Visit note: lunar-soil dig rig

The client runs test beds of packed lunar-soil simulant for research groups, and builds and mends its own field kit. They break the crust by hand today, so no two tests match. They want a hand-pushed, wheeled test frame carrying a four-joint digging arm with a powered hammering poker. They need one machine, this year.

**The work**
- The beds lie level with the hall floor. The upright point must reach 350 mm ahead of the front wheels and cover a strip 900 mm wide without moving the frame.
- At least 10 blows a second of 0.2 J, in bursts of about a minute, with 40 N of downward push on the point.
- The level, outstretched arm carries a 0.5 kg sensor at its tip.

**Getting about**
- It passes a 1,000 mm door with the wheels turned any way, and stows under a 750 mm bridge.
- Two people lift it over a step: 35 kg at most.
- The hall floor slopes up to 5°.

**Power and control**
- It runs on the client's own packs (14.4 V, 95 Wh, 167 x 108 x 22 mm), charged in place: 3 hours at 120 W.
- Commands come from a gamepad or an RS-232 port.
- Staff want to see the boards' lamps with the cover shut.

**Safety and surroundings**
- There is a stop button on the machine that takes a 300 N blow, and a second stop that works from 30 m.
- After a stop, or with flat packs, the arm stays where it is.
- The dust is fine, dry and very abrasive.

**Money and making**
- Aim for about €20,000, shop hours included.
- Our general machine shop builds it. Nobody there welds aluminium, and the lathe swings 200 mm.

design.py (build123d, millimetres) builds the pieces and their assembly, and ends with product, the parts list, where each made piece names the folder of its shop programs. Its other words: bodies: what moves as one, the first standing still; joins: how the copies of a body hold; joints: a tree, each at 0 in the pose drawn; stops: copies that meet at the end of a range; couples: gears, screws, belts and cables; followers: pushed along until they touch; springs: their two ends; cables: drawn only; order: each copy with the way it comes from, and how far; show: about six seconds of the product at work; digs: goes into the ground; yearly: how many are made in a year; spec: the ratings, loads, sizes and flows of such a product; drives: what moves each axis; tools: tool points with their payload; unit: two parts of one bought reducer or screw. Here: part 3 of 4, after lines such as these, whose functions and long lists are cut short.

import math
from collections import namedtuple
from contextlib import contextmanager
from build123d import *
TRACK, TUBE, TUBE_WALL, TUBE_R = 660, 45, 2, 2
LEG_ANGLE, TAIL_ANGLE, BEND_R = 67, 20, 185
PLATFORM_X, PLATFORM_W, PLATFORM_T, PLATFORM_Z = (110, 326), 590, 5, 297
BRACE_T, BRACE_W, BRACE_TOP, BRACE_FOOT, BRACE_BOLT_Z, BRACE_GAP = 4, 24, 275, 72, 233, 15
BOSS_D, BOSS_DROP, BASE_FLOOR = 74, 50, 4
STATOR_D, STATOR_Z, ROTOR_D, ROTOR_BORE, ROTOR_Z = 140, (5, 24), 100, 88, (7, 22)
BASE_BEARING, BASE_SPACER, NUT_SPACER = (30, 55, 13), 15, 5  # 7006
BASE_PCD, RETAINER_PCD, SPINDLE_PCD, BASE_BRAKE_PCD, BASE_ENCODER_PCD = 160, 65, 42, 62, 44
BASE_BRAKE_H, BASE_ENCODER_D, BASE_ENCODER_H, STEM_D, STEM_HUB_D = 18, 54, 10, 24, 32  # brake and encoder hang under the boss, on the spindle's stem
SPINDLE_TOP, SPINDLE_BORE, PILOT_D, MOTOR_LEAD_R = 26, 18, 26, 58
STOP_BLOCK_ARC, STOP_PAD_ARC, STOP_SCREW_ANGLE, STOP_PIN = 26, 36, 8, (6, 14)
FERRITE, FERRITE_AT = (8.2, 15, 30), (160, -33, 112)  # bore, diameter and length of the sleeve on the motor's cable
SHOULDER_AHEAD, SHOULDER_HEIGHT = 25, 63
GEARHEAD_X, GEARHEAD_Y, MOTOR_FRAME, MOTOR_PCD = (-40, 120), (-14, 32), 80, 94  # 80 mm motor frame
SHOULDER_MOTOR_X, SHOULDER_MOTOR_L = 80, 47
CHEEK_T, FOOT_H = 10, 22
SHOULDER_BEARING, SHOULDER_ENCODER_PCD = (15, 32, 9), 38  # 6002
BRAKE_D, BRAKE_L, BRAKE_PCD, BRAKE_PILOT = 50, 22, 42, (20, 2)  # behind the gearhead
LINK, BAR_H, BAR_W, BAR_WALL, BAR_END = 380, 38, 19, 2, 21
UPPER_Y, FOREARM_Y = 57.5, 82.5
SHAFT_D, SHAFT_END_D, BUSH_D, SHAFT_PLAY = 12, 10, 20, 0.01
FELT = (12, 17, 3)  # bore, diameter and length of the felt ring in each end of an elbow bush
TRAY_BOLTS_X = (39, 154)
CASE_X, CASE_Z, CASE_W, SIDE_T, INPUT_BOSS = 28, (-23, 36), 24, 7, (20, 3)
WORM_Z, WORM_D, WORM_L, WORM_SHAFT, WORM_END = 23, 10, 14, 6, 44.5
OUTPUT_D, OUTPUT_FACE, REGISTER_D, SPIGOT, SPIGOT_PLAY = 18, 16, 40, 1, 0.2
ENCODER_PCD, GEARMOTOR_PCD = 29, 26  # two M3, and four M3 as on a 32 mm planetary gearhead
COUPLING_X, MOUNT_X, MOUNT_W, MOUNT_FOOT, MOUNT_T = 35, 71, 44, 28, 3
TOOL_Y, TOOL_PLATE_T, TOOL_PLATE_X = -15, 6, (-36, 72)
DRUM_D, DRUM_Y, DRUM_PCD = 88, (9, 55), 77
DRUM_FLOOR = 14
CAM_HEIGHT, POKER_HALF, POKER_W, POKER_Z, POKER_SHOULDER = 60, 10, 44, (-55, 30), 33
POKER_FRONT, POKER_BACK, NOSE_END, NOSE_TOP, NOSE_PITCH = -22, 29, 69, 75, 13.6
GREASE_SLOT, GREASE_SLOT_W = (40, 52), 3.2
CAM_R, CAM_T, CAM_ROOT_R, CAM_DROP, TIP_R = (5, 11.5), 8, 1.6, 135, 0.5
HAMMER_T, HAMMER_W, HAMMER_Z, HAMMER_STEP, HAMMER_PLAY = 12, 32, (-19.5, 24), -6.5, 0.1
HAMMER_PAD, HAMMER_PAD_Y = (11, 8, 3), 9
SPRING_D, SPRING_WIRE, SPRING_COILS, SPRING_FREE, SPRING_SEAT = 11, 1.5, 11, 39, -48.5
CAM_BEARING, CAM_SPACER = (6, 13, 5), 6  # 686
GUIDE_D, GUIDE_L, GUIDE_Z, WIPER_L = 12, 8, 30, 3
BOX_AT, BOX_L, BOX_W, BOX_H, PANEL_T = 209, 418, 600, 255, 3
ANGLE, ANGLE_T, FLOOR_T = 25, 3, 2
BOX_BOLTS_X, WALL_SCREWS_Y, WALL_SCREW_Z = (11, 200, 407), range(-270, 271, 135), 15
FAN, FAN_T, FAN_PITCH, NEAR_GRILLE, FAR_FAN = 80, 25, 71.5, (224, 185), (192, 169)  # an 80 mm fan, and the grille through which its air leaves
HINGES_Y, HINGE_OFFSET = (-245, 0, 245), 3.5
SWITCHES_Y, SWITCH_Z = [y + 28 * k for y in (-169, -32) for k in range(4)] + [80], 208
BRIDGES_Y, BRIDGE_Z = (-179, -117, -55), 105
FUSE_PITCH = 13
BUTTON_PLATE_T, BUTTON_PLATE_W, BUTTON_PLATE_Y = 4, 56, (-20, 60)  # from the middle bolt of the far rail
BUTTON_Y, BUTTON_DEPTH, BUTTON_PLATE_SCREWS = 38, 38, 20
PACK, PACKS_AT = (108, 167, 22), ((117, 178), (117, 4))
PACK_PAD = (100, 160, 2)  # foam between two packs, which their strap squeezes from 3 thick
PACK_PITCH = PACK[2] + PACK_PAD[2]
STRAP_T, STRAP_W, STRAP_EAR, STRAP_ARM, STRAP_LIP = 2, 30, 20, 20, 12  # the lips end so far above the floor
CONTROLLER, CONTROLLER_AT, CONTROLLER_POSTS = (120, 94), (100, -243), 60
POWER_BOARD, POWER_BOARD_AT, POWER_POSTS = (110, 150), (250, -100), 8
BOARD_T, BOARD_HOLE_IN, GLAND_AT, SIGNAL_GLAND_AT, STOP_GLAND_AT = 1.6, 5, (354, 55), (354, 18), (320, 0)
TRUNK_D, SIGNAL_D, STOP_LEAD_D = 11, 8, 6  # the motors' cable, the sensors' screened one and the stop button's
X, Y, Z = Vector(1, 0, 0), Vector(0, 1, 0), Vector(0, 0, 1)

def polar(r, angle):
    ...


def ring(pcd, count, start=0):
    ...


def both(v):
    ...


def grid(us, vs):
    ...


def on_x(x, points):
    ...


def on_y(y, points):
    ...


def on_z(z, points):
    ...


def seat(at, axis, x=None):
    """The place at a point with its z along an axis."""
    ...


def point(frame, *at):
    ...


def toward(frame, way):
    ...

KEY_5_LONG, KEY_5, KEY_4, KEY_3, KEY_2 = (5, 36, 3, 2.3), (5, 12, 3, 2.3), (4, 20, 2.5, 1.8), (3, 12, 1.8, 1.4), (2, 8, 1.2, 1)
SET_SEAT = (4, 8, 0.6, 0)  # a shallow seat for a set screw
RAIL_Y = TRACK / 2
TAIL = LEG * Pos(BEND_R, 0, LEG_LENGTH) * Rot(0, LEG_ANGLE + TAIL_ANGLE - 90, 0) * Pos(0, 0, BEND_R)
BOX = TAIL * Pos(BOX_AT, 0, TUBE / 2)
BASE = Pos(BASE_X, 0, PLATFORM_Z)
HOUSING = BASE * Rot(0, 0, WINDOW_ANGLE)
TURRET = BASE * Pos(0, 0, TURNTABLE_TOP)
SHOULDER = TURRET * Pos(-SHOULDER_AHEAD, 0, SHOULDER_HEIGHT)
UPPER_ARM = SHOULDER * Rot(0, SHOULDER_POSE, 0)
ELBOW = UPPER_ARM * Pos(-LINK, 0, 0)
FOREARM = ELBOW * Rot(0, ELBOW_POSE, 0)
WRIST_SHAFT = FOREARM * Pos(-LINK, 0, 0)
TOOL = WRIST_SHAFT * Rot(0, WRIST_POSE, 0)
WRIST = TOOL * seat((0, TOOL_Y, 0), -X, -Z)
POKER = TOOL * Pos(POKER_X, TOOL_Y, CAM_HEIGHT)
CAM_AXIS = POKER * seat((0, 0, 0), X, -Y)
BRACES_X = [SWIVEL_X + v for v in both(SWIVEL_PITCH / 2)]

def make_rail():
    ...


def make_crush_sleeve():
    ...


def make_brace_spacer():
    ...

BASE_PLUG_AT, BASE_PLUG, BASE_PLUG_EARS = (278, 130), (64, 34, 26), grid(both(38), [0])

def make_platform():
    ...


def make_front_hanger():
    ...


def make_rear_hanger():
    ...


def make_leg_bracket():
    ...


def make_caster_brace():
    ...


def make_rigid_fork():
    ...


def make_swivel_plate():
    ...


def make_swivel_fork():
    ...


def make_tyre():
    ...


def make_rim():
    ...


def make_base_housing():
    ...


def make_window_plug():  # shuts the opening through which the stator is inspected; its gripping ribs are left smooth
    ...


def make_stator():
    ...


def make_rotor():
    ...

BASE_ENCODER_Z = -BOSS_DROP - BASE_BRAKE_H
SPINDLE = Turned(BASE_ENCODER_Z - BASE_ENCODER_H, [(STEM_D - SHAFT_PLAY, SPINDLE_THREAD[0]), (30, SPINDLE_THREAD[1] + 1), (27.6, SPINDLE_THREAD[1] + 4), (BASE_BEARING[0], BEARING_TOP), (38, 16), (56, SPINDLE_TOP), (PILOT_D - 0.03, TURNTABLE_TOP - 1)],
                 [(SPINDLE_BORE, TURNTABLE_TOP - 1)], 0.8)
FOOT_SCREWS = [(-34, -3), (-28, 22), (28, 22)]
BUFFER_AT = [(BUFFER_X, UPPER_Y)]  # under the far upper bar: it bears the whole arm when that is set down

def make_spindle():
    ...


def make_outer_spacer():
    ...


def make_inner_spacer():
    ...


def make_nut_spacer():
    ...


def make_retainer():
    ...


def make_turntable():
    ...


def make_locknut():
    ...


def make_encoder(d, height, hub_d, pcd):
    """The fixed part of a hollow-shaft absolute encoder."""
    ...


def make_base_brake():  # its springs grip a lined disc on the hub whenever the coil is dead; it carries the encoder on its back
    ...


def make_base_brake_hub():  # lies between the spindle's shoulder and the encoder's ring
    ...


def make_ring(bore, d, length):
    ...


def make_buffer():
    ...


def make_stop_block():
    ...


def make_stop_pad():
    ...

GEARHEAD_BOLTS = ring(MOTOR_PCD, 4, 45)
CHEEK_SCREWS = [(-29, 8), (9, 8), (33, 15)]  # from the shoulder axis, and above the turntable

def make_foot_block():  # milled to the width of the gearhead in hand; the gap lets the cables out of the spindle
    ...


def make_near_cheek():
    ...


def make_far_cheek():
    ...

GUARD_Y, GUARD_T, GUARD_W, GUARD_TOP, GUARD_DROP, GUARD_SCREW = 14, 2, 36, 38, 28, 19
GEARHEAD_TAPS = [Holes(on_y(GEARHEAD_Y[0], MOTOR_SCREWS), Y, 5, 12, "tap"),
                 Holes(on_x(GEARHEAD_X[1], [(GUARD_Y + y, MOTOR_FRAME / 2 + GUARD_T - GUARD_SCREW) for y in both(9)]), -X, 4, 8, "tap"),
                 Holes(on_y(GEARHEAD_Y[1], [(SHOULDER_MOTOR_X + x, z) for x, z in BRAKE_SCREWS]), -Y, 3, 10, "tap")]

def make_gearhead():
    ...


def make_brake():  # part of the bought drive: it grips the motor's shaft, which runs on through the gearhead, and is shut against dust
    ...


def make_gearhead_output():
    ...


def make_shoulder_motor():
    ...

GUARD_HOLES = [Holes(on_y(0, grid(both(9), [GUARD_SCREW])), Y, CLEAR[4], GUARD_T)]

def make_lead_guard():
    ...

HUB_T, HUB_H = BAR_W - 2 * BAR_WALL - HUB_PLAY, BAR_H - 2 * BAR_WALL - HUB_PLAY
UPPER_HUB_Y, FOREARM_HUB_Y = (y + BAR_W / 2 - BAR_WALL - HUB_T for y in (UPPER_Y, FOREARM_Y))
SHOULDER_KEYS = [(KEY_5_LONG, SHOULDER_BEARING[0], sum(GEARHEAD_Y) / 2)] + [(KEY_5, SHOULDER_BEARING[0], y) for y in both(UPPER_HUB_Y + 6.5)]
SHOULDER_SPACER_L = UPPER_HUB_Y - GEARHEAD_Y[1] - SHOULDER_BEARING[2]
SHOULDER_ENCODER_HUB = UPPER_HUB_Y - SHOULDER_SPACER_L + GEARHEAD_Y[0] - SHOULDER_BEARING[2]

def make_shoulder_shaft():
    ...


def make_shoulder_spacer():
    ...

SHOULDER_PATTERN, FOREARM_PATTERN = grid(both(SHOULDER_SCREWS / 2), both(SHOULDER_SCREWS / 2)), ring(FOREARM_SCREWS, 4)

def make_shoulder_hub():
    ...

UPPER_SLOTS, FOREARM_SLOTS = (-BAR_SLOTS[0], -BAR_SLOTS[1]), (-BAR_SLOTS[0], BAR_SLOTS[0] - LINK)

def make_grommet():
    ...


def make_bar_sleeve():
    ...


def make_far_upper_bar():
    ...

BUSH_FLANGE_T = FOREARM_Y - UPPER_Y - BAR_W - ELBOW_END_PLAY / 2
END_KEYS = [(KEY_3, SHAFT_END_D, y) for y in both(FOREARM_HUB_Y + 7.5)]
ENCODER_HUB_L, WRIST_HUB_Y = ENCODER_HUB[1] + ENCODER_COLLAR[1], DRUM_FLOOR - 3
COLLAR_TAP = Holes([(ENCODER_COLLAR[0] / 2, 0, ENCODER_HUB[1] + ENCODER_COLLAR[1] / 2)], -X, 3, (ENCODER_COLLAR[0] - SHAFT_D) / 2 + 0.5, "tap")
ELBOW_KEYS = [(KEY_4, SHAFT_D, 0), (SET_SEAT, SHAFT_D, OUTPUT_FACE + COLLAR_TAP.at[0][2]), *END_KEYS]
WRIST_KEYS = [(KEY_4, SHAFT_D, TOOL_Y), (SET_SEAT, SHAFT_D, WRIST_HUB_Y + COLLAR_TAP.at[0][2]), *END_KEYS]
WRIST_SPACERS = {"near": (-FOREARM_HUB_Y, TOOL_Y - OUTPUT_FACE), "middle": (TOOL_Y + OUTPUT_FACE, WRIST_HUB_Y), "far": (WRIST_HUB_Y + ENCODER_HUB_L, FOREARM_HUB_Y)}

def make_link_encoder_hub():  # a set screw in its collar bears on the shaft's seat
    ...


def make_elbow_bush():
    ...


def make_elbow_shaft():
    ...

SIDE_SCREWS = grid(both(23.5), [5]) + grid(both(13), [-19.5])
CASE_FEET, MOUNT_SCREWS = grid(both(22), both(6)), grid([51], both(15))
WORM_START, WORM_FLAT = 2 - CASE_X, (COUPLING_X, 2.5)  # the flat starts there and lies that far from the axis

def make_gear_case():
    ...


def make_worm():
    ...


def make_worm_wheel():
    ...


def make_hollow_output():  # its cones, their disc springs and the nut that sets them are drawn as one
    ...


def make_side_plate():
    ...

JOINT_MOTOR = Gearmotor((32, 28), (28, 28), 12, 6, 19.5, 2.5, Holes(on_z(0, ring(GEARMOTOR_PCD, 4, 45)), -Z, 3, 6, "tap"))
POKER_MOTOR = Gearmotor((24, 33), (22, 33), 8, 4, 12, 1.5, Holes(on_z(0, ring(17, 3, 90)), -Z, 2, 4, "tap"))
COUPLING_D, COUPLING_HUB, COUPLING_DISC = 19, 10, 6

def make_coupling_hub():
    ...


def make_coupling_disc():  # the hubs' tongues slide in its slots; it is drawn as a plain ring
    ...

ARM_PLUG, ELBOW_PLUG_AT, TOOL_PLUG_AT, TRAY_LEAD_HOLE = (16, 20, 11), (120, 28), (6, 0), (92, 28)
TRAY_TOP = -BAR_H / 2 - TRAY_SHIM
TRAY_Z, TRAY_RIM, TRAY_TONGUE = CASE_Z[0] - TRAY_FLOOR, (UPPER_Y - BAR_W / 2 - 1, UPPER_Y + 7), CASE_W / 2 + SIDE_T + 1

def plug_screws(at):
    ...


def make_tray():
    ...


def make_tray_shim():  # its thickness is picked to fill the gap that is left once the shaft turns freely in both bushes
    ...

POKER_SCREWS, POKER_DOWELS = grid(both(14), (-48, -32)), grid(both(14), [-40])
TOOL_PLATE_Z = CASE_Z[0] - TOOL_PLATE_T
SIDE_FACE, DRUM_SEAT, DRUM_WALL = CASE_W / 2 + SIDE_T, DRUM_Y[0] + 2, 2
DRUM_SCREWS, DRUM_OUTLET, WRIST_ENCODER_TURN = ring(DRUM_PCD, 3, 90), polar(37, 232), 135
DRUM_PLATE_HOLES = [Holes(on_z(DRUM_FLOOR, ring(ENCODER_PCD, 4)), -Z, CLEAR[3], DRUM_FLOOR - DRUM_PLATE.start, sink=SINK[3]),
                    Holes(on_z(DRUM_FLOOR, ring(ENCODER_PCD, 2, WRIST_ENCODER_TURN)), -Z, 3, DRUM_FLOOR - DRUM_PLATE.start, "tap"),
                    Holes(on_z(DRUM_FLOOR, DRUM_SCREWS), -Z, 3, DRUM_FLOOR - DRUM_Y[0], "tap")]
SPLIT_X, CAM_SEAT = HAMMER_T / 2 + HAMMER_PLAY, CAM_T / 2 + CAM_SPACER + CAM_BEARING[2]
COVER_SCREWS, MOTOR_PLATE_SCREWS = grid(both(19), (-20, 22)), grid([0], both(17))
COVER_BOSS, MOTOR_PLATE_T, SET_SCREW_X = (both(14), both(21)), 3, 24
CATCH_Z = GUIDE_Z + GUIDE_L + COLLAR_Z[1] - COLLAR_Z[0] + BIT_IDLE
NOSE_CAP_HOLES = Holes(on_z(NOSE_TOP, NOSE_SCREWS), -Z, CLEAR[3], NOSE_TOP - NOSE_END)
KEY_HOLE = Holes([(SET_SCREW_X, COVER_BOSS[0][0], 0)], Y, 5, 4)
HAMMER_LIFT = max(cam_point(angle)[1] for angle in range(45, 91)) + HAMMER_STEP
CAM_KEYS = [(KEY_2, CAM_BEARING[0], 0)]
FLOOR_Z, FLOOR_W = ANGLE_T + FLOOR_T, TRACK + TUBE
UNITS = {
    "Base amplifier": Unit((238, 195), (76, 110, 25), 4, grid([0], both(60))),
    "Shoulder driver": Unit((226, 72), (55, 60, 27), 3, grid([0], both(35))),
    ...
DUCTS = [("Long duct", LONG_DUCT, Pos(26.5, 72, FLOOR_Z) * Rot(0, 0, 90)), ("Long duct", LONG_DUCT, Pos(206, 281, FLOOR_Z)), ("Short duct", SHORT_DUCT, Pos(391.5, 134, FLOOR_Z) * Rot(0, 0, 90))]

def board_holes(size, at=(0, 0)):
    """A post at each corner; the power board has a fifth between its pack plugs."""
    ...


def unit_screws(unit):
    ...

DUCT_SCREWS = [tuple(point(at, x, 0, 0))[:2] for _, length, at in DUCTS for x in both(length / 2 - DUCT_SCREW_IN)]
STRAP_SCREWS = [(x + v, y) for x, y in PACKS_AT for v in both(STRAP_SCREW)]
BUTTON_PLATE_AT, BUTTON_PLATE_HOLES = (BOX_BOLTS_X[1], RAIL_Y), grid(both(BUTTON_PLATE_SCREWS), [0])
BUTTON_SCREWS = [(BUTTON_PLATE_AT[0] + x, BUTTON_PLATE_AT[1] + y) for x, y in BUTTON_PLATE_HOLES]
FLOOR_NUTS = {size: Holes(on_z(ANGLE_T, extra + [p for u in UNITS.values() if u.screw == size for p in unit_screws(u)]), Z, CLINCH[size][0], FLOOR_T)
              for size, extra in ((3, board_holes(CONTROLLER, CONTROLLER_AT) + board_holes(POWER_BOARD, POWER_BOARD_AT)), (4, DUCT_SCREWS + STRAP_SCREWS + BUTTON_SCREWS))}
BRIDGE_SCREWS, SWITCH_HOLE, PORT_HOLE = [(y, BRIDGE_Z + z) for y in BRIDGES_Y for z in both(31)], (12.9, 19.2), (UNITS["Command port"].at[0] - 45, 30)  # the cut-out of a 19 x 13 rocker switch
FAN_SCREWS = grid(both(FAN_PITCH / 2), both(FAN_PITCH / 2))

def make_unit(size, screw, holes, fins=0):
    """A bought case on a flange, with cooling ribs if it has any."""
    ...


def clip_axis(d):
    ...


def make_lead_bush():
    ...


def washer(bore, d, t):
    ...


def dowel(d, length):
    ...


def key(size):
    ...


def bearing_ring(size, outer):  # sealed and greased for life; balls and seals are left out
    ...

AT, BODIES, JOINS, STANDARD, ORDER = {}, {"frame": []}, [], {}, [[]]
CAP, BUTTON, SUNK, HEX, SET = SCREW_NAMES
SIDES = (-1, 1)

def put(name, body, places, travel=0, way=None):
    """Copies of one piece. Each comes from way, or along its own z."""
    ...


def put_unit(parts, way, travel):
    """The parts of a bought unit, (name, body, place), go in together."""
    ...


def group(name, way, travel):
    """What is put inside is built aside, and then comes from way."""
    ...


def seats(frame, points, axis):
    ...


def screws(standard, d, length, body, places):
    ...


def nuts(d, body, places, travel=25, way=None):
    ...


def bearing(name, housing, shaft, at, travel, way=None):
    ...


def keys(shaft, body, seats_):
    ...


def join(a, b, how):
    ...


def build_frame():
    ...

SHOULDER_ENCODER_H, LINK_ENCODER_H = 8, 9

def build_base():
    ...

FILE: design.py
def build_shoulder():
    shaft = UPPER_ARM * seat((0, 0, 0), Y, Z)
    near, far = SHOULDER * seat((0, GEARHEAD_Y[0], 0), -Y, X), SHOULDER * seat((0, GEARHEAD_Y[1], 0), Y, X)
    put("Foot block", "turret", TURRET, 20)
    screws(CAP, 5, 20, "turret", seats(TURRET, on_z(FOOT_H - 8, FOOT_SCREWS), Z))
    put("Buffer", "turret", seats(TURRET, on_z(0, BUFFER_AT), Z), 10)

    def fit_cheek(name, at, up):
        with group(name.lower(), toward(at, Z), 70):
            put(name, "turret", at)
            bearing("Bearing 6002", "turret", "upper arm", at, 15, toward(at, -Z))
        screws(CAP, 5, 16, "turret", seats(at, on_z(CHEEK_T, [(x, up * (z - SHOULDER_HEIGHT)) for x, z in CHEEK_SCREWS]), Z))

    fit_cheek("Far cheek", far, -1)
    with group("shoulder drive", -Y, 90):
        motor, brake = near * Pos(SHOULDER_MOTOR_X, 0, 0), far * Pos(SHOULDER_MOTOR_X, 0, 0)
        put_unit([("Shoulder gearhead", "turret", SHOULDER), ("Shoulder output", "upper arm", shaft), ("Shoulder motor", "turret", motor), ("Shoulder brake", "turret", brake)], Z, 0)
        screws(CAP, 5, 30, "turret", seats(motor, on_z(20, GEARHEAD_BOLTS), Z))
        screws(CAP, 3, 30, "turret", seats(SHOULDER * Pos(0, BRAKE_L, 0), GEARHEAD_TAPS[2].at, Y))
        guard = SHOULDER * seat((GEARHEAD_X[1] + GUARD_T, GUARD_Y, MOTOR_FRAME / 2 + GUARD_T), -Z, -Y)
        put("Lead guard", "turret", guard, 35, Z)
        screws(BUTTON, 4, 8, "turret", seats(guard, GUARD_HOLES[0].at, -Y))
    with group("shoulder shaft", -Y, 135):
        put("Shoulder shaft", "upper arm", shaft)
        keys(shaft, "upper arm", SHOULDER_KEYS[:1])
    fit_cheek("Near cheek", near, 1)
    screws(CAP, 6, 65, "turret", seats(near, on_z(CHEEK_T, GEARHEAD_BOLTS), Z))
    put_unit([("Shoulder encoder", "turret", near * Pos(0, 0, CHEEK_T)), ("Shoulder encoder hub", "upper arm", near * Pos(0, 0, SHOULDER_BEARING[2]))], -Y, 50)
    screws(CAP, 3, 14, "turret", seats(near, on_z(CHEEK_T + SHOULDER_ENCODER_H, ring(SHOULDER_ENCODER_PCD, 2)), Z))
    put("Shoulder spacer", "upper arm", [SHOULDER * seat((0, s * (UPPER_HUB_Y - SHOULDER_SPACER_L), 0), Y * s) for s in SIDES], 30)
    keys(shaft, "upper arm", SHOULDER_KEYS[1:])


def build_gearbox(name, case, fixed, shaft, moving, seats_):
    """A worm gearbox on its output shaft: the case is part of the body fixed, the shaft of the body moving."""
    worm_body, worm_at, output = f"{name.lower()} worm", case * seat((0, 0, WORM_Z), X, Z), shaft * Pos(0, 0, seats_[0][2])
    put_unit([(f"{name} gear case", fixed, case), (f"{name} worm", worm_body, worm_at), (f"{name} wheel", moving, output), (f"{name} output", moving, output)], Z, 0)
    with group(f"{name.lower()} shaft", toward(shaft, Z), 130):
        put(f"{name} shaft", moving, shaft)
        keys(shaft, moving, seats_[:1])
    for turn in (0, 180):
        side = case * Rot(0, 0, turn) * Pos(0, CASE_W / 2, 0)
        put("Side plate", fixed, side, 110, toward(side, Y))
        screws(CAP, 3, 12, fixed, seats(side, on_y(SIDE_T, SIDE_SCREWS), Y))
    hub = worm_at * Pos(0, 0, COUPLING_X)
    put_unit([("Coupling hub", worm_body, hub), ("Coupling disc", worm_body, hub * Pos(0, 0, COUPLING_HUB)), ("Coupling hub", worm_body, motor_hub(case))], toward(case, X), 15)
    screws(SET, 3, 6, worm_body, seats(hub, [(WORM_FLAT[1] + 6, 0, COUPLING_HUB / 2)], X))


def motor_hub(case):
    return case * seat((COUPLING_X + COUPLING_HUB + COUPLING_DISC, 0, WORM_Z), X, Z)


def fit_joint_motor(name, case, fixed):
    motor, bracket = case * seat((MOUNT_X, 0, WORM_Z), -X, Z), case * seat((MOUNT_X, 0, CASE_Z[0]), Z, Y)
    with group(f"{name} motor", toward(case, X), 30):
        put("Motor bracket", fixed, bracket)
        put_unit([("Joint gear head", fixed, motor), ("Joint motor", fixed, motor), ("Joint motor shaft", f"{name} worm", motor)], toward(case, X), 25)
        screws(CAP, 3, 8, fixed, seats(motor * Pos(0, 0, MOUNT_T), JOINT_MOTOR.taps.at, Z))
    screws(CAP, 4, 8, fixed, seats(case, on_z(CASE_Z[0] + MOUNT_T, MOUNT_SCREWS), Z))
    screws(SET, 3, 6, f"{name} worm", seats(motor_hub(case), [(JOINT_MOTOR.flat + 6, 0, COUPLING_HUB / 2)], X))


def fit_link_encoder(body, at, hub, screw_length):
    put_unit([("Link encoder", body, at), ("Link encoder hub", "forearm", hub)], Y, 80)
    screws(CAP, 3, screw_length, body, seats(at, on_z(LINK_ENCODER_H, ring(ENCODER_PCD, 2)), Z))
    screws(SET, 3, 6, "forearm", seats(hub, [(SHAFT_D / 2 - SET_SEAT[2] + 6, 0, COLLAR_TAP.at[0][2])], X))


def fit_plug(body, case, at, z):
    plug = case * seat((*at, z), -Z, X)
    put("Arm plug", body, plug, 15)
    screws(BUTTON, 3, 6, body, seats(plug, on_z(3, plug_screws((0, 0))), Z))


def fit_grommets(bar_copy, body, at, slots):
    for copy in put("Grommet", body, [at * seat((x, BAR_W / 2, 0), -Y, X) for x in slots], 6, toward(at, Y)):
        join(copy, bar_copy, "snap")


def fit_upper_bar(s, name):
    with group(name.lower(), Y * s, 50):
        bar_copy = put(name, "upper arm", UPPER_ARM * Pos(0, s * UPPER_Y, 0))
        fit_grommets(bar_copy, "upper arm", AT[name][0], UPPER_SLOTS * (s > 0))
        put("Bar sleeve", "upper arm", seats(ELBOW, on_z(-BAR_H / 2, grid(TRAY_BOLTS_X, [s * UPPER_Y])), Z), 40, toward(ELBOW, -Z))
        hub = UPPER_ARM * seat((0, s * UPPER_HUB_Y, 0), Y * s, Z)
        put("Shoulder hub", "upper arm", hub, 45, toward(UPPER_ARM, X))
        screws(CAP, 4, 12, "upper arm", seats(hub, on_z(HUB_T + BAR_WALL, SHOULDER_PATTERN), Z))
        bush_at = ELBOW * seat((0, s * (UPPER_Y + BAR_W / 2), 0), Y * s)
        bush = put("Elbow bush", "upper arm", bush_at, 25)
        join(bush, bar_copy, "press")
        for copy in put("Felt ring", "upper arm", [bush_at * Pos(0, 0, BUSH_FLANGE_T - FELT[2]), bush_at * Pos(0, 0, FELT[2] - BAR_W) * Rot(180, 0, 0)], 8):
            join(copy, bush, "press")
    screws(BUTTON, 6, 16, "upper arm", seats(hub, [(0, 0, HUB_T + BAR_WALL)], Z))


def fit_forearm_bar(s, name):
    with group(name.lower(), Y * s, 30):
        bar_copy = put(name, "forearm", FOREARM * Pos(0, s * FOREARM_Y, 0))
        fit_grommets(bar_copy, "forearm", AT[name][0], FOREARM_SLOTS * (s > 0))
        for x, way in ((0, X), (-LINK, -X)):
            hub = FOREARM * seat((x, s * FOREARM_HUB_Y, 0), Y * s, Z)
            put("Forearm hub", "forearm", hub, 45, toward(FOREARM, way))
            screws(BUTTON, 4, 12, "forearm", seats(hub, on_z(HUB_T + BAR_WALL, FOREARM_PATTERN), Z))

def build_poker():
    along, up, motor = toward(POKER, X), toward(POKER, Z), CAM_AXIS * seat((0, 0, POKER_BACK + MOTOR_PLATE_T), -Z, X)
    body = put("Poker body", "tool", POKER)
    join(put("Bit guide", "tool", POKER * Pos(0, 0, GUIDE_Z), NOSE_END - GUIDE_Z + 2), body, "press")
    put("Bit", "bit", POKER * Pos(0, 0, BIT_TAIL), 60)
    join(put("Catch ring", "tool", POKER * Pos(0, 0, CATCH_Z), 55), body, "press")
    with group("nose cap", up, 45):
        cap = put("Nose cap", "tool", POKER)
        join(put("Wiper", "tool", POKER * Pos(0, 0, NOSE_TOP - WIPER_L), 6), cap, "press")
    screws(CAP, 3, 12, "tool", seats(POKER, NOSE_CAP_HOLES.at, Z))
    for copy in put("Slot plug", "tool", [POKER * seat((0, s * POKER_HALF, sum(GREASE_SLOT) / 2), Y * s, Z) for s in SIDES], 6):
        join(copy, body, "press")
    for copy in put("Hammer pad", "tool", [POKER * Pos(0, y, HAMMER_Z[1]) for y in both(HAMMER_PAD_Y)], 20, along):
        join(copy, body, "glue")
    for copy in put("Dowel 3x24", "tool", seats(POKER, on_x(POKER_HALF - 24, POKER_DOWELS), X), 26):
        join(copy, body, "press")
    bearing("Bearing 686", "tool", "cam", CAM_AXIS * Pos(0, 0, -CAM_SEAT), 30)
    put("Hammer", "hammer", POKER * Pos(0, 0, -HAMMER_LIFT), 20, along)
    put("Hammer spring", "tool", POKER * Pos(0, 0, SPRING_SEAT), 20, along)
    with group("cam", along, 35):
        put("Poker cover", "tool", POKER)
        bearing("Bearing 686", "tool", "cam", CAM_AXIS * Pos(0, 0, CAM_SEAT - CAM_BEARING[2]), 12, -along)
        put("Cam shaft", "cam", CAM_AXIS, 48)
        put("Cam spacer", "cam", CAM_AXIS * Pos(0, 0, CAM_T / 2), 28, -along)
        keys(CAM_AXIS, "cam", CAM_KEYS)
        put("Cam", "cam", CAM_AXIS, 22, -along)
        put("Cam spacer", "cam", CAM_AXIS * Pos(0, 0, -CAM_T / 2 - CAM_SPACER), 14, -along)
    screws(CAP, 3, 10, "tool", seats(POKER, on_x(POKER_HALF, COVER_SCREWS), X))
    put("Washer M3", "cam", CAM_AXIS * seat((0, 0, -CAM_SEAT), -Z), 10)
    screws(CAP, 3, 6, "cam", seats(CAM_AXIS, [(0, 0, -CAM_SEAT - 0.5)], -Z))
    with group("poker motor", along, 15):
        put("Motor plate", "tool", motor)
        put_unit([("Poker gear head", "tool", motor), ("Poker motor", "tool", motor), ("Poker motor shaft", "cam", motor)], along, 15)
        screws(CAP, 2, 6, "tool", seats(motor * Pos(0, 0, MOTOR_PLATE_T), POKER_MOTOR.taps.at, Z))
    screws(CAP, 3, 8, "tool", seats(motor, on_z(0, MOTOR_PLATE_SCREWS), -Z))
    screws(SET, 3, 3, "cam", seats(CAM_AXIS, [(POKER_MOTOR.flat + 3, 0, SET_SCREW_X)], X))
    join(put("Key plug", "tool", POKER * seat(KEY_HOLE.at[0], -Y), 5), "Poker cover-1", "press")


BIT_TAIL = HAMMER_Z[1] - HAMMER_LIFT


def build_arm():
    elbow_shaft, wrist_shaft, drum = FOREARM * seat((0, 0, 0), Y, Z), WRIST_SHAFT * seat((0, 0, 0), Y, Z), TOOL * seat((0, 0, 0), Y, X)
    fit_upper_bar(1, "Far upper bar")
    with group("elbow drive", -Y, 190):
        build_gearbox("Elbow", ELBOW, "upper arm", elbow_shaft, "forearm", ELBOW_KEYS)
        fit_link_encoder("upper arm", ELBOW * seat((0, SIDE_FACE, 0), Y, X), elbow_shaft * Pos(0, 0, OUTPUT_FACE), 12)
        put("Tray", "upper arm", ELBOW, 20, toward(ELBOW, -Z))
        screws(CAP, 4, 12, "upper arm", seats(ELBOW, on_z(TRAY_Z, CASE_FEET), -Z))
        fit_joint_motor("elbow", ELBOW, "upper arm")
        fit_plug("upper arm", ELBOW, ELBOW_PLUG_AT, TRAY_Z)
        join(put("Lead bush", "upper arm", ELBOW * seat((*TRAY_LEAD_HOLE, TRAY_Z), -Z), 8), "Tray-1", "press")
    fit_upper_bar(-1, "Near upper bar")
    for s in SIDES:
        put("Tray shim", "upper arm", ELBOW * Pos(0, s * UPPER_Y, TRAY_TOP), 25, Y * s)
    screws(CAP, 4, 45, "upper arm", seats(ELBOW, on_z(BAR_H / 2, grid(TRAY_BOLTS_X, both(UPPER_Y))), Z))
    keys(elbow_shaft, "forearm", END_KEYS)
    fit_forearm_bar(1, "Far forearm bar")
    with group("wrist drive", -Y, 200):
        build_gearbox("Wrist", WRIST, "tool", wrist_shaft, "forearm", WRIST_KEYS)
        put("Tool plate", "tool", WRIST, 15, toward(WRIST, -Z))
        screws(SUNK, 4, 12, "tool", seats(WRIST, on_z(TOOL_PLATE_Z, CASE_FEET), -Z))
        fit_joint_motor("wrist", WRIST, "tool")
        fit_plug("tool", WRIST, TOOL_PLUG_AT, TOOL_PLATE_Z)
        put("Near spacer", "forearm", wrist_shaft * Pos(0, 0, WRIST_SPACERS["near"][0]), 65, -Y)
        put("Middle spacer", "forearm", wrist_shaft * Pos(0, 0, WRIST_SPACERS["middle"][0]), 95)
        put("Drum plate", "tool", drum, 95)
        screws(SUNK, 3, 14, "tool", seats(drum, DRUM_PLATE_HOLES[0].at, Z))
        fit_link_encoder("tool", drum * Pos(0, 0, DRUM_FLOOR) * Rot(0, 0, WRIST_ENCODER_TURN), wrist_shaft * Pos(0, 0, WRIST_HUB_Y), 14)
        put("Drum", "tool", drum, 85)
        screws(CAP, 3, 45, "tool", seats(drum, on_z(DRUM_Y[1], DRUM_SCREWS), Z))
        put("Far spacer", "forearm", wrist_shaft * Pos(0, 0, WRIST_SPACERS["far"][0]), 48)
        keys(wrist_shaft, "forearm", END_KEYS)
        with group("poker", toward(POKER, X), 80):
            build_poker()
        screws(CAP, 4, 25, "tool", seats(POKER, on_x(POKER_HALF, POKER_SCREWS), X))
    fit_forearm_bar(-1, "Near forearm bar")
    for s in SIDES:
        screws(CAP, 4, 12, "forearm", seats(FOREARM, on_y(s * (FOREARM_Y + BAR_W / 2), [(0, 0), (-LINK, 0)]), Y * s))


FAN_SEATS = {"far": BOX * seat((FAR_FAN[0], BOX_W / 2 - PANEL_T, FAR_FAN[1]), -Y, X)}
FANS = {"far": FAN_SEATS["far"] * Pos(0, 0, FAN_T) * Rot(180, 0, 0)}  # it draws air in; a second one at the near grille would suck dust in at the lid
MATS = [BOX * seat((x, s * BOX_W / 2, z), Y * s, X) for s, (x, z) in zip(SIDES, (NEAR_GRILLE, FAR_FAN))]
HINGE = BOX * Pos(BOX_L + HINGE_OFFSET, 0, BOX_H + PANEL_T + HINGE_OFFSET)
WRAP_R = 19  # the tool's cable winds round the wrist's shaft behind the drum
BUTTON_PLATE = BOX * Pos(*BUTTON_PLATE_AT, FLOOR_Z)
# The lid folds right over and comes to rest on the tops of the rear caster braces, so that a push on it has no lever on the hinges
LID_REST = Vector(BRACES_X[1] + BRACE_W / 2, HINGE.position.Y, BRACE_TOP) - HINGE.position
LID_OPEN = 270 - TAIL_ANGLE - math.degrees(math.atan2(LID_REST.X, -LID_REST.Z) - math.asin(HINGE_OFFSET / LID_REST.length))
TRUNK_Z, SIGNAL_Z = 10, -11  # the two cables lie behind the far rail, so far above its middle
RAIL_CLIPS_X = (90, 270)
RAIL_CLIPS = {name: [TAIL * seat((x, RAIL_Y + TUBE / 2, z), Y, X) for x in RAIL_CLIPS_X] for name, z in (("Trunk clip", TRUNK_Z), ("Signal clip", SIGNAL_Z))}
LEAD_CLIPS = {"Turntable-1": ("turret", TURRET * Pos(52, 50, 0) * Rot(0, 0, 135)), "Tray-1": ("upper arm", ELBOW * seat((ELBOW_PLUG_AT[0], 56, TRAY_Z), -Z, Y)),
              "Drum-1": ("tool", TOOL * seat((WRAP_R, DRUM_Y[1], -25), Y, -Z)),
              "Rail-2": ("frame", BOX * seat((BUTTON_PLATE_AT[0] + 26, RAIL_Y, -TUBE), -Z, -Y))}  # they take the pull off the plugs and the stop button


def build_box():
    up, back, floor = toward(BOX, Z), toward(BOX, X), BOX * Pos(0, 0, FLOOR_Z)
    bolts = grid(BOX_BOLTS_X, both(RAIL_Y))
    front_angle = put("Front angle", "frame", BOX * Pos(-ANGLE_T, 0, 0), 30)
    put("Rear angle", "frame", BOX * Pos(BOX_L + ANGLE_T, 0, 0) * Rot(0, 0, 180), 30)
    put("Floor shim", "frame", [BOX * Pos(BOX_BOLTS_X[1], y, 0) for y in both(RAIL_Y)], 10)
    with group("floor", up, 30):
        sheet = put("Box floor", "frame", BOX)
        for size, holes in FLOOR_NUTS.items():
            for copy in put(f"Clinch nut M{size}", "frame", seats(BOX, holes.at, -Z), 5):
                join(copy, sheet, "press")
    put("Button plate", "frame", BUTTON_PLATE, 10)
    screws(BUTTON, 4, 8, "frame", seats(floor, on_z(BUTTON_PLATE_T, BUTTON_SCREWS), Z))
    screws(HEX, 6, 70, "frame", seats(floor, [(*at, BUTTON_PLATE_T * (at == BUTTON_PLATE_AT)) for at in bolts], Z))
    put("Washer M6", "frame", seats(BOX, on_z(-TUBE, bolts), -Z), 25)
    nuts(6, "frame", seats(BOX, on_z(-TUBE - 1.6, bolts), -Z))
    put("Stop button", "frame", BUTTON_PLATE * Pos(0, BUTTON_Y, BUTTON_PLATE_T), 42)
    put("Stop button nut", "frame", BUTTON_PLATE * seat((0, BUTTON_Y, 0), -Z), 40)
    for name, at in (("Gland", GLAND_AT), ("Signal gland", SIGNAL_GLAND_AT), ("Stop gland", STOP_GLAND_AT)):
        put(name, "frame", BOX * seat((*at, ANGLE_T), -Z), 15)
        put("Gland nut", "frame", floor * Pos(*at, 0), 12)
    for name, _, at in DUCTS:
        put(name, "frame", BOX * at, 20)
    screws(BUTTON, 4, 8, "frame", seats(floor, on_z(2, DUCT_SCREWS), Z))
    put("Battery pack", "frame", [floor * Pos(*at, 0) for at in PACKS_AT], 60)
    for k, copy in enumerate(put("Pack pad", "frame", [floor * Pos(*at, PACK[2]) for at in PACKS_AT], 40), 1):
        join(copy, f"Battery pack-{k}", "glue")
    put("Battery pack", "frame", [floor * Pos(*at, PACK[2] + PACK_PAD[2]) for at in PACKS_AT], 60)
    join(put("Pack pad", "frame", floor * Pos(*PACKS_AT[0], PACK_PITCH + PACK[2]), 40), "Battery pack-3", "glue")
    put("Battery pack", "frame", floor * Pos(*PACKS_AT[0], 2 * PACK_PITCH), 60)
    put("Tall strap", "frame", floor * Pos(*PACKS_AT[0], 0), 85)
    put("Battery strap", "frame", floor * Pos(*PACKS_AT[1], 0), 60)
    screws(BUTTON, 4, 8, "frame", seats(floor, on_z(STRAP_T, STRAP_SCREWS), Z))
    for name, unit in UNITS.items():
        put(name, "frame", floor * Pos(*unit.at, 0), 60)
        heads = seats(floor, on_z(3, unit_screws(unit)), Z)
        if unit.screw == 3:
            put("Washer M3", "frame", heads, 50)
        screws(BUTTON, unit.screw, 8, "frame", [at * Pos(0, 0, 0.5 * (unit.screw == 3)) for at in heads])
    for name, post, size, at, height in (("Power board", "Short post", POWER_BOARD, POWER_BOARD_AT, POWER_POSTS), ("Controller board", "Tall post", CONTROLLER, CONTROLLER_AT, CONTROLLER_POSTS)):
        put(post, "frame", seats(floor, on_z(0, board_holes(size, at)), Z), 10)
        put(name, "frame", floor * Pos(*at, height), 60)
        screws(BUTTON, 3, 6, "frame", seats(floor, on_z(height + BOARD_T, board_holes(size, at)), Z))
    with group("walls", up, 200):
        rear = BOX * seat((BOX_L - PANEL_T, 0, 0), X, Y)
        rear_wall = put("Rear wall", "frame", rear)
        side_walls = [put(name, "frame", BOX * seat((0, y, 0), -Y, X), 20, -back) for name, y in (("Near wall", PANEL_T - BOX_W / 2), ("Far wall", BOX_W / 2))]
        front_wall = put("Front wall", "frame", BOX * seat((0, 0, 0), X, Y), 20, -back)
        for a, b in grid(side_walls, (front_wall, rear_wall)):
            join(a, b, "glue")  # solvent cement
        for side, fan in FAN_SEATS.items():
            put_unit([("Fan frame", "frame", FANS[side]), ("Impeller", f"{side} impeller", FANS[side])], toward(fan, Z), 30)
            screws(BUTTON, 4, 35, "frame", seats(fan, on_z(-PANEL_T, FAN_SCREWS), -Z))
            nuts(4, "frame", seats(fan, on_z(FAN_T, FAN_SCREWS), Z), 12)
        for copy, wall in zip(put("Filter mat", "frame", MATS, 15), side_walls):
            join(copy, wall, "glue")
        put("Bridge", "frame", [rear * seat((y, BRIDGE_Z, 0), -Z, X) for y in BRIDGES_Y], 30)
        screws(BUTTON, 4, 12, "frame", seats(rear, on_z(PANEL_T, BRIDGE_SCREWS), Z))
        nuts(4, "frame", seats(rear, on_z(-3, BRIDGE_SCREWS), -Z), 35)
        for copy in put("Rocker switch", "frame", [rear * seat((y, SWITCH_Z, PANEL_T), Z, Y) for y in SWITCHES_Y], 20):
            join(copy, rear_wall, "snap")
    join(front_wall, front_angle, "glue")  # a bead of silicone, which a knife parts
    for y in WALL_SCREWS_Y:  # five screws hold the walls to the rear angle
        under_parts = BRIDGES_Y[0] < y < SWITCHES_Y[-1]
        nuts(4, "frame", BOX * seat((BOX_L - PANEL_T, y, WALL_SCREW_Z), -X), *((60, -back) if under_parts else (250, up)))
    screws(BUTTON, 4, 12, "frame", seats(BOX, on_x(BOX_L + ANGLE_T, grid(WALL_SCREWS_Y, [WALL_SCREW_Z])), X))
    lid = put("Lid", "lid", BOX * Pos(0, 0, BOX_H), 20)
    for y in HINGES_Y:
        leaf, flap = put_unit([("Hinge leaf", "frame", HINGE * Pos(0, y, 0)), ("Hinge flap", "lid", HINGE * Pos(0, y, 0))], (up + back).normalized(), 40)
        join(leaf, rear_wall, "glue")
        join(flap, lid, "glue")


def fit_clips():
    for name, places in RAIL_CLIPS.items():
        for copy in put(name, "frame", places, 10):
            join(copy, "Rail-2", "glue")
    for on, (body, at) in LEAD_CLIPS.items():
        join(put("Lead clip", body, at, 5), on, "glue")


build_frame()
build_base()
build_shoulder()
build_arm()
build_box()
fit_clips()

# Sockets on the two boards, from each board's middle
CONTROLLER_PLUGS = {"supply": (-40, -38), "serial": (-24, -38), "encoders": (-2, -38), "shoulder brake": (22, -38), "brake rail": (38, -38), "base brake": (54, -18), "stop chain": (54, 18),
                    "elbow": (-40, 38), "wrist": (-24, 38), "poker": (-8, 38), "shoulder": (10, 38), "base": (30, 38)}
POWER_PLUGS = {"pack 1": (-46, 56), "pack 2": (-46, 28), "pack 3": (-46, 0), "pack 4": (-46, -28), "pack 5": (-46, -56), "motors": (46, -48), "logic": (46, -10), "stop chain": (46, 0), "fans": (46, 21),
               "receiver": (46, 31), "pack switches": (-18, 68), "branch switches": (34, 68)}


def cable(d, colour, *legs):
    """A cable through legs of (body, frame, points); at each point it heads from the one before to the one after."""
    stops = [(body, point(frame, *p)) for body, frame, points in legs for p in points]
    ways = [(b - a).normalized() for (_, a), (_, b) in zip(stops, stops[1:])]
    heads = [ways[0], *((a + b).normalized() for a, b in zip(ways, ways[1:])), ways[-1]]
    return {"d": d, "finish": f"{colour} rubber", "through": [[body, [round(v, 2) for v in p], [round(v, 3) for v in way]] for (body, p), way in zip(stops, heads)]}


def wire(d, colour, start, end, rise=18):
    """A lead in the box that arches from one terminal, (point, way out), to another."""
    (a, out), (b, into) = start, end
    a1, b1 = Vector(a) + out * 3 * d, Vector(b) + into * 3 * d
    top = max(a1.Z, b1.Z) + rise
    over = [a1 + (b1 - a1) * f + out * 8 * (1 - f) + into * 8 * f for f in (0.2, 0.8)]
    return cable(d, colour, ("frame", BOX, [a, a1, *[(p.X, p.Y, top) for p in over], b1, b]))


def terminal(name, x=0, y=0):
    unit = UNITS[name]
    return (unit.at[0] + x, unit.at[1] + y, FLOOR_Z + unit.size[2]), Z


def fuse(k):
    return terminal("Fuse block", FUSE_PITCH * (k - 1.5), -15)


def controller(plug):
    return Vector(*CONTROLLER_AT, FLOOR_Z + CONTROLLER_POSTS + BOARD_T) + Vector(CONTROLLER_PLUGS[plug]), Z


def power(plug, x=0, y=0):
    return Vector(*POWER_BOARD_AT, FLOOR_Z + POWER_POSTS + BOARD_T) + Vector(POWER_PLUGS[plug]) + Vector(x, y), Z


def bridge(k, y, z):
    return (BOX_L - PANEL_T - 26, BRIDGES_Y[k] + y, BRIDGE_Z + z), -X


def in_box(d, colour, *points):
    return cable(d, colour, ("frame", BOX, points))


def box_wiring():
    strip = "Terminal strip"
    face, leads = PACKS_AT[0][0] + PACK[0] / 2, []
    for k, (y, z) in enumerate(grid([PACKS_AT[0][1] - 58, PACKS_AT[1][1] - 50], [FLOOR_Z + PACK[2] * f for f in (1.5, 0.5)]) + [(PACKS_AT[0][1] - 42, FLOOR_Z + PACK[2] * 2.5)]):
        end, y = power(f"pack {k + 1}")[0], y - 8 * (k % 2)
        leads.append(in_box(4, "red", (face, y, z), (face + 6, y, z), (face + 17, y - 6, min(z + 14, 66)), (face + 17, y - 18, 66), (end.X - 6, end.Y + 14, 62), end + Z * 24, end + Z * 10, end))
    for (k, y), s in grid(list(enumerate(SWITCHES_Y)), SIDES):
        end, z = (power("branch switches", s * (1.25 + 2.5 * k)) if k < 4 else power("pack switches", 4 * k - 22 + s))[0], SWITCH_Z + 3.5 * s
        leads.append(in_box(1.2, "white", (BOX_L - 17, y, z), (BOX_L - 24, y, z), (BOX_L - 36, y + (-14 - y) / 2, z - 30), (BOX_L - 50 - s, 2 * k - 21, 120), (end.X + 25, end.Y, 60), end + Z * 12, end))
    for s, colour in zip(SIDES, ("red", "black")):
        end, far = power("fans", 0, 1.25 * s)[0], FAR_FAN[0] + s
        leads.append(in_box(1.5, colour, (far, 284, FAR_FAN[1] - FAN / 2), (far, 284, 115), (190 + s, 250, 78), (250 + s, 100, 70), (end.X + s, end.Y + 30, 58), end + Z * 12, end))
    for k, name in enumerate(("elbow", "wrist", "poker")):
        leads += [wire(3.5, "red", terminal("Converter 12 V", 24, 16 * k - 16), bridge(k, -23.5, -12), 4), wire(3, "red", bridge(k, 23.5, -12), terminal(strip, 0, 10 * k - 40), 4),
                  wire(2, "yellow", controller(name), bridge(k, -23.5, 12), 4 + 4 * k)]
    return leads + [
        wire(5, "red", power("motors", 0, 3.6), terminal("Contactor", 8, 8), 12),
        wire(5, "black", power("motors", 0, -3.6), terminal("Converter 24 V", -13, -42), 22),
        wire(4, "black", terminal("Converter 24 V", -13, -28), terminal("Converter 12 V", -24, -16), 26),
        wire(5, "red", terminal("Contactor", -8, 8), terminal("Converter 24 V", -25, -42), 10),
        wire(4, "red", terminal("Contactor", 8, -8), terminal("Converter 12 V", -24, 0), 12),
        wire(5, "red", terminal("Converter 24 V", 24, -30), terminal("Fuse block", 18, 15), 6),
        wire(5, "black", terminal("Converter 24 V", 10, -30), terminal("Fuse block", 4, 15), 6),
        wire(4, "orange", fuse(1), terminal("Base amplifier", -25, 42), 135),
        wire(3, "red", fuse(0), terminal("Shoulder driver", 18, 20), 34),
        wire(3, "red", fuse(2), terminal("Shunt regulator", 25, 12), 84),
        wire(2, "red", fuse(3), controller("brake rail"), 56),
        wire(5, "black", terminal("Base amplifier", 25, -42), terminal(strip, 0, 30), 40),
        wire(4, "black", terminal("Shoulder driver", 18, -20), terminal(strip, 0, 10)),
        wire(3, "red", power("logic"), controller("supply"), 14),
        wire(2.5, "yellow", controller("shoulder"), terminal("Shoulder driver", -18, -20), 8),
        wire(2.5, "green", controller("base"), terminal("Base amplifier", -25, -42), 12),
        wire(3, "white", controller("encoders"), terminal(strip, 0, -10), 14),
        wire(2, "white", controller("shoulder brake"), terminal(strip, 0, 0), 18),
        wire(2, "white", controller("base brake"), terminal(strip, -7, -5), 22),
        wire(2, "yellow", power("stop chain"), terminal(strip, 7, -44), 14),
        wire(2, "yellow", terminal(strip, 7, -35), terminal("Stop receiver", -20, 12), 28),
        wire(2, "yellow", terminal("Stop receiver", -20, -12), terminal("Contactor", -8, -8), 20),
        wire(2, "yellow", terminal("Contactor", -8, -12), controller("stop chain"), 10),
        wire(2, "red", power("receiver"), terminal("Stop receiver", -20, 0), 24),
        in_box(3, "grey", controller("serial")[0], controller("serial")[0] + Z * 10, (95, -282, 96), (200, -284, 80), (290, -280, 50), (310, -282, 33), (PORT_HOLE[0], -298, PORT_HOLE[1]), (PORT_HOLE[0] + 3, -312, 30), (326, -320, 30), (334, -320, 30)),
        wire(2.5, "green", terminal(strip, 0, -46), ((*STRAP_SCREWS[3], FLOOR_Z + STRAP_T + 2), Z), 30),  # ties the floor to the return
    ]


def harness():
    px, py = BASE_PLUG_AT
    strip, low, behind = terminal("Terminal strip", 0, 42)[0], PLATFORM_Z - PLATFORM_T - 11, RAIL_Y + TUBE / 2 + clip_axis(TRUNK_D)
    signal_strip, signal_behind, mouth = terminal("Terminal strip", 0, 20)[0], RAIL_Y + TUBE / 2 + clip_axis(SIGNAL_D), BASE_PLUG[1] / 2
    stop_strip, stem = terminal("Terminal strip", 7, -25)[0], SPINDLE.start
    outside, clipped = BAR_W / 2 + 11, DRUM_Y[1] + clip_axis(6)
    turns = [(*polar(WRAP_R, 270 - 45 * k), clipped + (14 - k) * 0.66) for k in range(15)]
    wrap = [(x, y, z) for x, z, y in turns]

    def through_bar(first, second):
        """In by one slot of a far bar and out by the other."""
        return [(first + 20, outside, 0), (first, BAR_W / 2 - 1, 0), (first - 20, 0, 0), (first - 35, 0, 0), (second + 35, 0, 0), (second + 20, 0, 0), (second, BAR_W / 2 - 1, 0), (second - 19, outside - 2, -3)]

    def through_clip(on):
        body, at = LEAD_CLIPS[on]
        return body, at, [(x, 0, clip_axis(6)) for x in both(4)]

    def up_the_spindle(dx, x, y):
        return [("frame", Pos(px + dx, py, low), [(0, -mouth, 0), (0, -26, 0), (-4, -48, -16)]), ("frame", BASE, [(26 + x, 50, stem - 20 + y), (8 + x, 14 + y / 2, stem - 38 + y), (x, y, stem - 16), (x, y, stem + 4)]), ("turret", BASE, [(x, y, 20)])]

    def drum_lead(colour, k, start):
        u, v = DRUM_OUTLET[0] + 1.8 * (k - 0.5), -DRUM_OUTLET[1] + 0.9 * (k - 0.5)
        return cable(1.6, colour, ("tool", TOOL, [*start, (u, 50, v), (u, 57, v), (u - 8 + 4 * k, 63, v + 9 + 4 * k), (-45 + 2 * k, 63, 38 + 3 * k), (-42, 62 + 2 * k, 14), (-30, 61 + 2 * k, -26),
                                                  (-12, 59 + k, -46 - k), (6, 44, -52 - 2 * k), (42, 16, -34 - 2 * k), (42, 3, -14), (35 + 2 * k, -1, -7), (35 + 2 * k, -5, -7)]))

    return [
        cable(TRUNK_D, "black", ("frame", BOX, [strip, Vector(strip) + Z * 40, (300, 90, 104), (338, 65, 104), (*GLAND_AT, 64), (*GLAND_AT, 12), (*GLAND_AT, -26), (*GLAND_AT, -42), (330, 105, -76), (236, 236, -62), (184, 306, -54), (170, 346, -54), (150, behind + 8, -36), (112, behind + 2, TRUNK_Z - TUBE / 2 - 2)]),
              ("frame", TAIL, [*[(x, behind, TRUNK_Z) for x in RAIL_CLIPS_X[::-1]], (40, behind + 2, TRUNK_Z - 4)]),
              ("frame", Pos(), [(344, 366, 450), (324, 340, 400), (318, 318, 345), (314, 312, 290), (308, 280, 264), (296, 205, 272), (px + 12, py + 32, low), (px + 12, py + mouth, low)])),
        cable(SIGNAL_D, "grey", ("frame", BOX, [signal_strip, Vector(signal_strip) + Z * 30, (300, 58, 82), (338, 28, 84), (*SIGNAL_GLAND_AT, 56), (*SIGNAL_GLAND_AT, 12), (*SIGNAL_GLAND_AT, -26), (*SIGNAL_GLAND_AT, -42), (326, 60, -68), (218, 226, -54), (168, 302, -51), (150, 348, -51), (126, signal_behind + 2, -41), (96, signal_behind, SIGNAL_Z - TUBE / 2)]),
              ("frame", TAIL, [*[(x, signal_behind, SIGNAL_Z) for x in RAIL_CLIPS_X[::-1]], (58, signal_behind, SIGNAL_Z - 5)]),
              ("frame", Pos(), [(362, 354, 430), (338, 334, 390), (312, 328, 345), (302, 316, 290), (292, 280, 262), (274, 205, 272), (px - 12, py + 32, low), (px - 12, py + mouth, low)])),
        cable(8, "black", ("frame", Pos(), [(px + 22, py - mouth, low), (px + 22, py - 28, low), (294, 60, 268), (275, -15, 225), (240, -33, 160), (212, -33, 95), (186, -33, 32), (159, -33, 48)]),
              ("frame", Pos(FERRITE_AT), [(0, 0, z) for z in (-12, 0, FERRITE[2], FERRITE[2] + 12)]), ("frame", Pos(), [(171, -33, 225)]),
              ("frame", HOUSING, [(MOTOR_LEAD_R, 0, -24), (MOTOR_LEAD_R, 0, -8), (MOTOR_LEAD_R, 0, STATOR_Z[0] + 0.5)])),
        cable(3, "black", ("frame", Pos(px - 20, py, low), [(0, -mouth, 0), (0, -24, 0), (-6, -50, -22)]), ("frame", BASE, [(*polar(BASE_ENCODER_D / 2 + r, 80), BASE_ENCODER_Z - BASE_ENCODER_H / 2) for r in (20, 0)])),
        cable(2.5, "red", ("frame", Pos(px - 27, py, low), [(0, -mouth, 0), (0, -24, 0), (-10, -48, -16)]), ("frame", BASE, [(*polar(BOSS_D / 2 + r, 80), BASE_ENCODER_Z + BASE_BRAKE_H / 2) for r in (14, 0)])),
        cable(STOP_LEAD_D, "yellow", ("frame", BUTTON_PLATE, [(0, BUTTON_Y, BUTTON_PLATE_T - BUTTON_DEPTH), (0, BUTTON_Y, -44), (8, BUTTON_Y, -62), (24, 24, -60)]), through_clip("Rail-2"),
              ("frame", BOX, [(230, 300, -48), (244, 230, -28), (274, 80, -34), (300, 20, -54), (*STOP_GLAND_AT, -42), (*STOP_GLAND_AT, -26), (*STOP_GLAND_AT, 12), (*STOP_GLAND_AT, 36), (306, 16, 60), Vector(stop_strip) + Z * 16, stop_strip])),
        cable(2.5, "red", *up_the_spindle(14, 5.5, 0.3), ("turret", TURRET, [(6.5, 0.3, 8), (16, 0.5, 17.5), (34, 3, 18.5), (47, 16, 18.5), (54, 35, 19), (SHOULDER_MOTOR_X - SHOULDER_AHEAD, 44, 28)]),
              ("turret", SHOULDER, [(SHOULDER_MOTOR_X, 44, -BRAKE_D / 2)])),
        cable(5, "black", *up_the_spindle(8, 1, -3.5), ("turret", TURRET, [(4, -3.5, 3), (16, -3.5, 7), (32, -10, 5), (47, -25, 5), (55, -32, 16), (55, -32, SHOULDER_HEIGHT - MOTOR_FRAME / 2)])),
        cable(2.5, "grey", *up_the_spindle(-10, -4, -3), ("turret", TURRET, [(-1, -3.5, 10), (10, -3.5, 16), (21, -9, 17), (22, -22, 17), (12, -33, 24)]), ("turret", SHOULDER, [(22, -30, -22), (16, -28, -16)])),
        # The arm's cables cross shoulder and elbow on their axes, so they only bend there; at the wrist the wrap unwinds like a clock spring.
        cable(6, "black", *up_the_spindle(0, -2, 4), ("turret", TURRET, [(2, 4.5, 3), (20, 5, 11), (44, 8, 11), (62, 26, 7)]), through_clip("Turntable-1"),
              ("turret", TURRET, [(32, 69, 11), (8, 78, 36)]), ("turret", SHOULDER, [(0, UPPER_Y + outside, 0)]),
              ("upper arm", UPPER_ARM * Pos(0, UPPER_Y, 0), through_bar(*UPPER_SLOTS)), ("upper arm", ELBOW, [(173, 76, -3), (157, 76, -21), (153, 59, -36), (147, 37, -35), (136, 28.5, -34), (128, 28, -34)])),
        cable(2.5, "black", ("upper arm", ELBOW, [(112, 26.5, -36), (101, 26.5, -37), (93, 26.5, -30), (93, 26.5, -21), (103, 25, -11), (126, 19, -2), (139, 8, 12), (135, 0, WORM_Z - 2), (127, 0, WORM_Z)])),
        cable(2.5, "grey", ("upper arm", ELBOW, [(112, 29.5, -36), (101, 29.5, -37), (93, 29.5, -30), (91, 29.5, -21), (80, 31, -12), (40, 30, -6), (26, 24, 0), (18, 24, 0)])),
        cable(5, "black", ("upper arm", ELBOW, [(120, 38, -35), (120, 43, -34.6)]), through_clip("Tray-1"), ("upper arm", ELBOW, [(115, 77, -29), (96, 93, -18), (50, 102, -5), (0, FOREARM_Y + outside, 0)]),
              ("forearm", FOREARM * Pos(0, FOREARM_Y, 0), through_bar(*FOREARM_SLOTS)), ("forearm", WRIST_SHAFT, [(37, 98, -21), (28, 82, -29), (15, 71, -23), *wrap[:7]]), ("tool", TOOL, wrap[8:]),
              through_clip("Drum-1"), ("tool", TOOL, [(22, 58, -46), (30, 40, -59), (38, 12, -60), (36, -13, -40), (35, TOOL_Y, -22), (35, TOOL_Y, -14)])),
        cable(2.5, "black", ("tool", TOOL, [(40, -9, -10), (46, -9, -10), (52, 0, -22), (40, 12, -58), (5, 14, -100), (-18, 11, -119), (-WORM_Z, 5, -122), (-WORM_Z, -1, -122)])),
        cable(2.5, "black", ("tool", TOOL, [(40, -9, -3), (47, -9, -3), (57, 2, 4), (60, 10, 30), (80, 7, 54), (120, 7, 59), (131, 2, 60), (131, -4, 60)])),
        drum_lead("white", 2, [(-7.2, 20, 17), (-13, 24, 25.5), (-18, 38, 31)]),
        drum_lead("red", 1, [(-9.3, 20, 16), (-15, 24, 24), (-20, 38, 30)]),
        drum_lead("green", 0, [(-11.4, 20, 14.6), (-17, 24, 22.5), (-22, 38, 29)]),
        drum_lead("black", -1, [(-13.1, 20, 13.1), (-19, 24, 21), (-24, 38, 28)]),
    ]


def copies(name, piece):
    return [at * piece for at in AT[name]]


if __name__ == "__main__":
    assembly = Compound(children=[
        *copies("Platform", make_platform()),  # Platform
        *copies("Front hanger", make_front_hanger()),  # Front hanger
        *copies("Rear hanger", make_rear_hanger()),  # Rear hanger
        *copies("Rail", make_rail()),  # Rail
        *copies("Crush sleeve", make_crush_sleeve()),  # Crush sleeve
        *copies("Washer M6", washer(6.4, 12, 1.6)),  # Washer M6
        *copies("Leg bracket", make_leg_bracket()),  # Leg bracket
        *copies("Rigid fork", make_rigid_fork()),  # Rigid fork

        *copies("Rim", make_rim()),  # Rim
        *copies("Tyre", make_tyre()),  # Tyre
        *copies("Swivel plate", make_swivel_plate()),  # Swivel plate
        *copies("Swivel fork", make_swivel_fork()),  # Swivel fork
        *copies("Caster brace", make_caster_brace()),  # Caster brace
        *copies("Brace spacer", make_brace_spacer()),  # Brace spacer
        *copies("Base housing", make_base_housing()),  # Base housing
        *copies("Bearing 7006 outer", bearing_ring(BASE_BEARING, True)),  # Bearing 7006 outer
        *copies("Bearing 7006 inner", bearing_ring(BASE_BEARING, False)),  # Bearing 7006 inner
        *copies("Outer spacer", make_outer_spacer()),  # Outer spacer
        *copies("Inner spacer", make_inner_spacer()),  # Inner spacer
        *copies("Retainer", make_retainer()),  # Retainer
        *copies("Spindle", make_spindle()),  # Spindle
        *copies("Nut spacer", make_nut_spacer()),  # Nut spacer
        *copies("Spindle nut", make_locknut()),  # Spindle nut
        *copies("Dowel 4x10", dowel(4, 10)),  # Dowel 4x10
        *copies("Base stator", make_stator()),  # Base stator
        *copies("Turntable", make_turntable()),  # Turntable
        *copies("Base rotor", make_rotor()),  # Base rotor
        *copies("Stop pin", dowel(*STOP_PIN)),  # Stop pin
        *copies("Stop block", make_stop_block()),  # Stop block
        *copies("Stop pad", make_stop_pad()),  # Stop pad
        *copies("Base brake", make_base_brake()),  # Base brake
        *copies("Base brake hub", make_base_brake_hub()),  # Base brake hub
        *copies("Base encoder", make_encoder(BASE_ENCODER_D, BASE_ENCODER_H, STEM_HUB_D, BASE_ENCODER_PCD)),  # Base encoder
        *copies("Base encoder ring", make_ring(STEM_D + 0.03, STEM_HUB_D, BASE_ENCODER_H)),  # Base encoder ring
        *copies("Ferrite sleeve", make_ring(*FERRITE)),  # Ferrite sleeve
        *copies("Window plug", make_window_plug()),  # Window plug
        *copies("Lead bush", make_lead_bush()),  # Lead bush
        *copies("Base plug", make_unit(BASE_PLUG, 4, BASE_PLUG_EARS)),  # Base plug
        *copies("Foot block", make_foot_block()),  # Foot block
        *copies("Buffer", make_buffer()),  # Buffer
        *copies("Far cheek", make_far_cheek()),  # Far cheek
        *copies("Bearing 6002 outer", bearing_ring(SHOULDER_BEARING, True)),  # Bearing 6002 outer
        *copies("Bearing 6002 inner", bearing_ring(SHOULDER_BEARING, False)),  # Bearing 6002 inner
        *copies("Shoulder gearhead", make_gearhead()),  # Shoulder gearhead
        *copies("Shoulder output", make_gearhead_output()),  # Shoulder output
        *copies("Shoulder motor", make_shoulder_motor()),  # Shoulder motor
        *copies("Shoulder brake", make_brake()),  # Shoulder brake
        *copies("Lead guard", make_lead_guard()),  # Lead guard
        *copies("Shoulder shaft", make_shoulder_shaft()),  # Shoulder shaft
        *copies("Key 5x36", key(KEY_5_LONG)),  # Key 5x36
        *copies("Near cheek", make_near_cheek()),  # Near cheek
        *copies("Shoulder encoder", make_encoder(46, SHOULDER_ENCODER_H, 20, SHOULDER_ENCODER_PCD)),  # Shoulder encoder
        *copies("Shoulder encoder hub", make_ring(SHOULDER_BEARING[0], 20, SHOULDER_ENCODER_HUB)),  # Shoulder encoder hub
        *copies("Shoulder spacer", make_shoulder_spacer()),  # Shoulder spacer
        *copies("Key 5x12", key(KEY_5)),  # Key 5x12
        *copies("Far upper bar", make_far_upper_bar()),  # Far upper bar
        *copies("Grommet", make_grommet()),  # Grommet
        *copies("Bar sleeve", make_bar_sleeve()),  # Bar sleeve
        *copies("Shoulder hub", make_shoulder_hub()),  # Shoulder hub
        *copies("Elbow bush", make_elbow_bush()),  # Elbow bush
        *copies("Felt ring", make_ring(*FELT)),  # Felt ring
        *copies("Elbow gear case", make_gear_case()),  # Elbow gear case
        *copies("Elbow worm", make_worm()),  # Elbow worm
        *copies("Elbow wheel", make_worm_wheel()),  # Elbow wheel
        *copies("Elbow output", make_hollow_output()),  # Elbow output
        *copies("Elbow shaft", make_elbow_shaft()),  # Elbow shaft
        *copies("Key 4x20", key(KEY_4)),  # Key 4x20
        *copies("Side plate", make_side_plate()),  # Side plate
        *copies("Coupling hub", make_coupling_hub()),  # Coupling hub
        *copies("Coupling disc", make_coupling_disc()),  # Coupling disc
        *copies("Link encoder", make_encoder(37, LINK_ENCODER_H, 15, ENCODER_PCD)),  # Link encoder
        *copies("Link encoder hub", make_link_encoder_hub()),  # Link encoder hub
        *copies("Tray", make_tray()),  # Tray
        *copies("Tray shim", make_tray_shim()),  # Tray shim
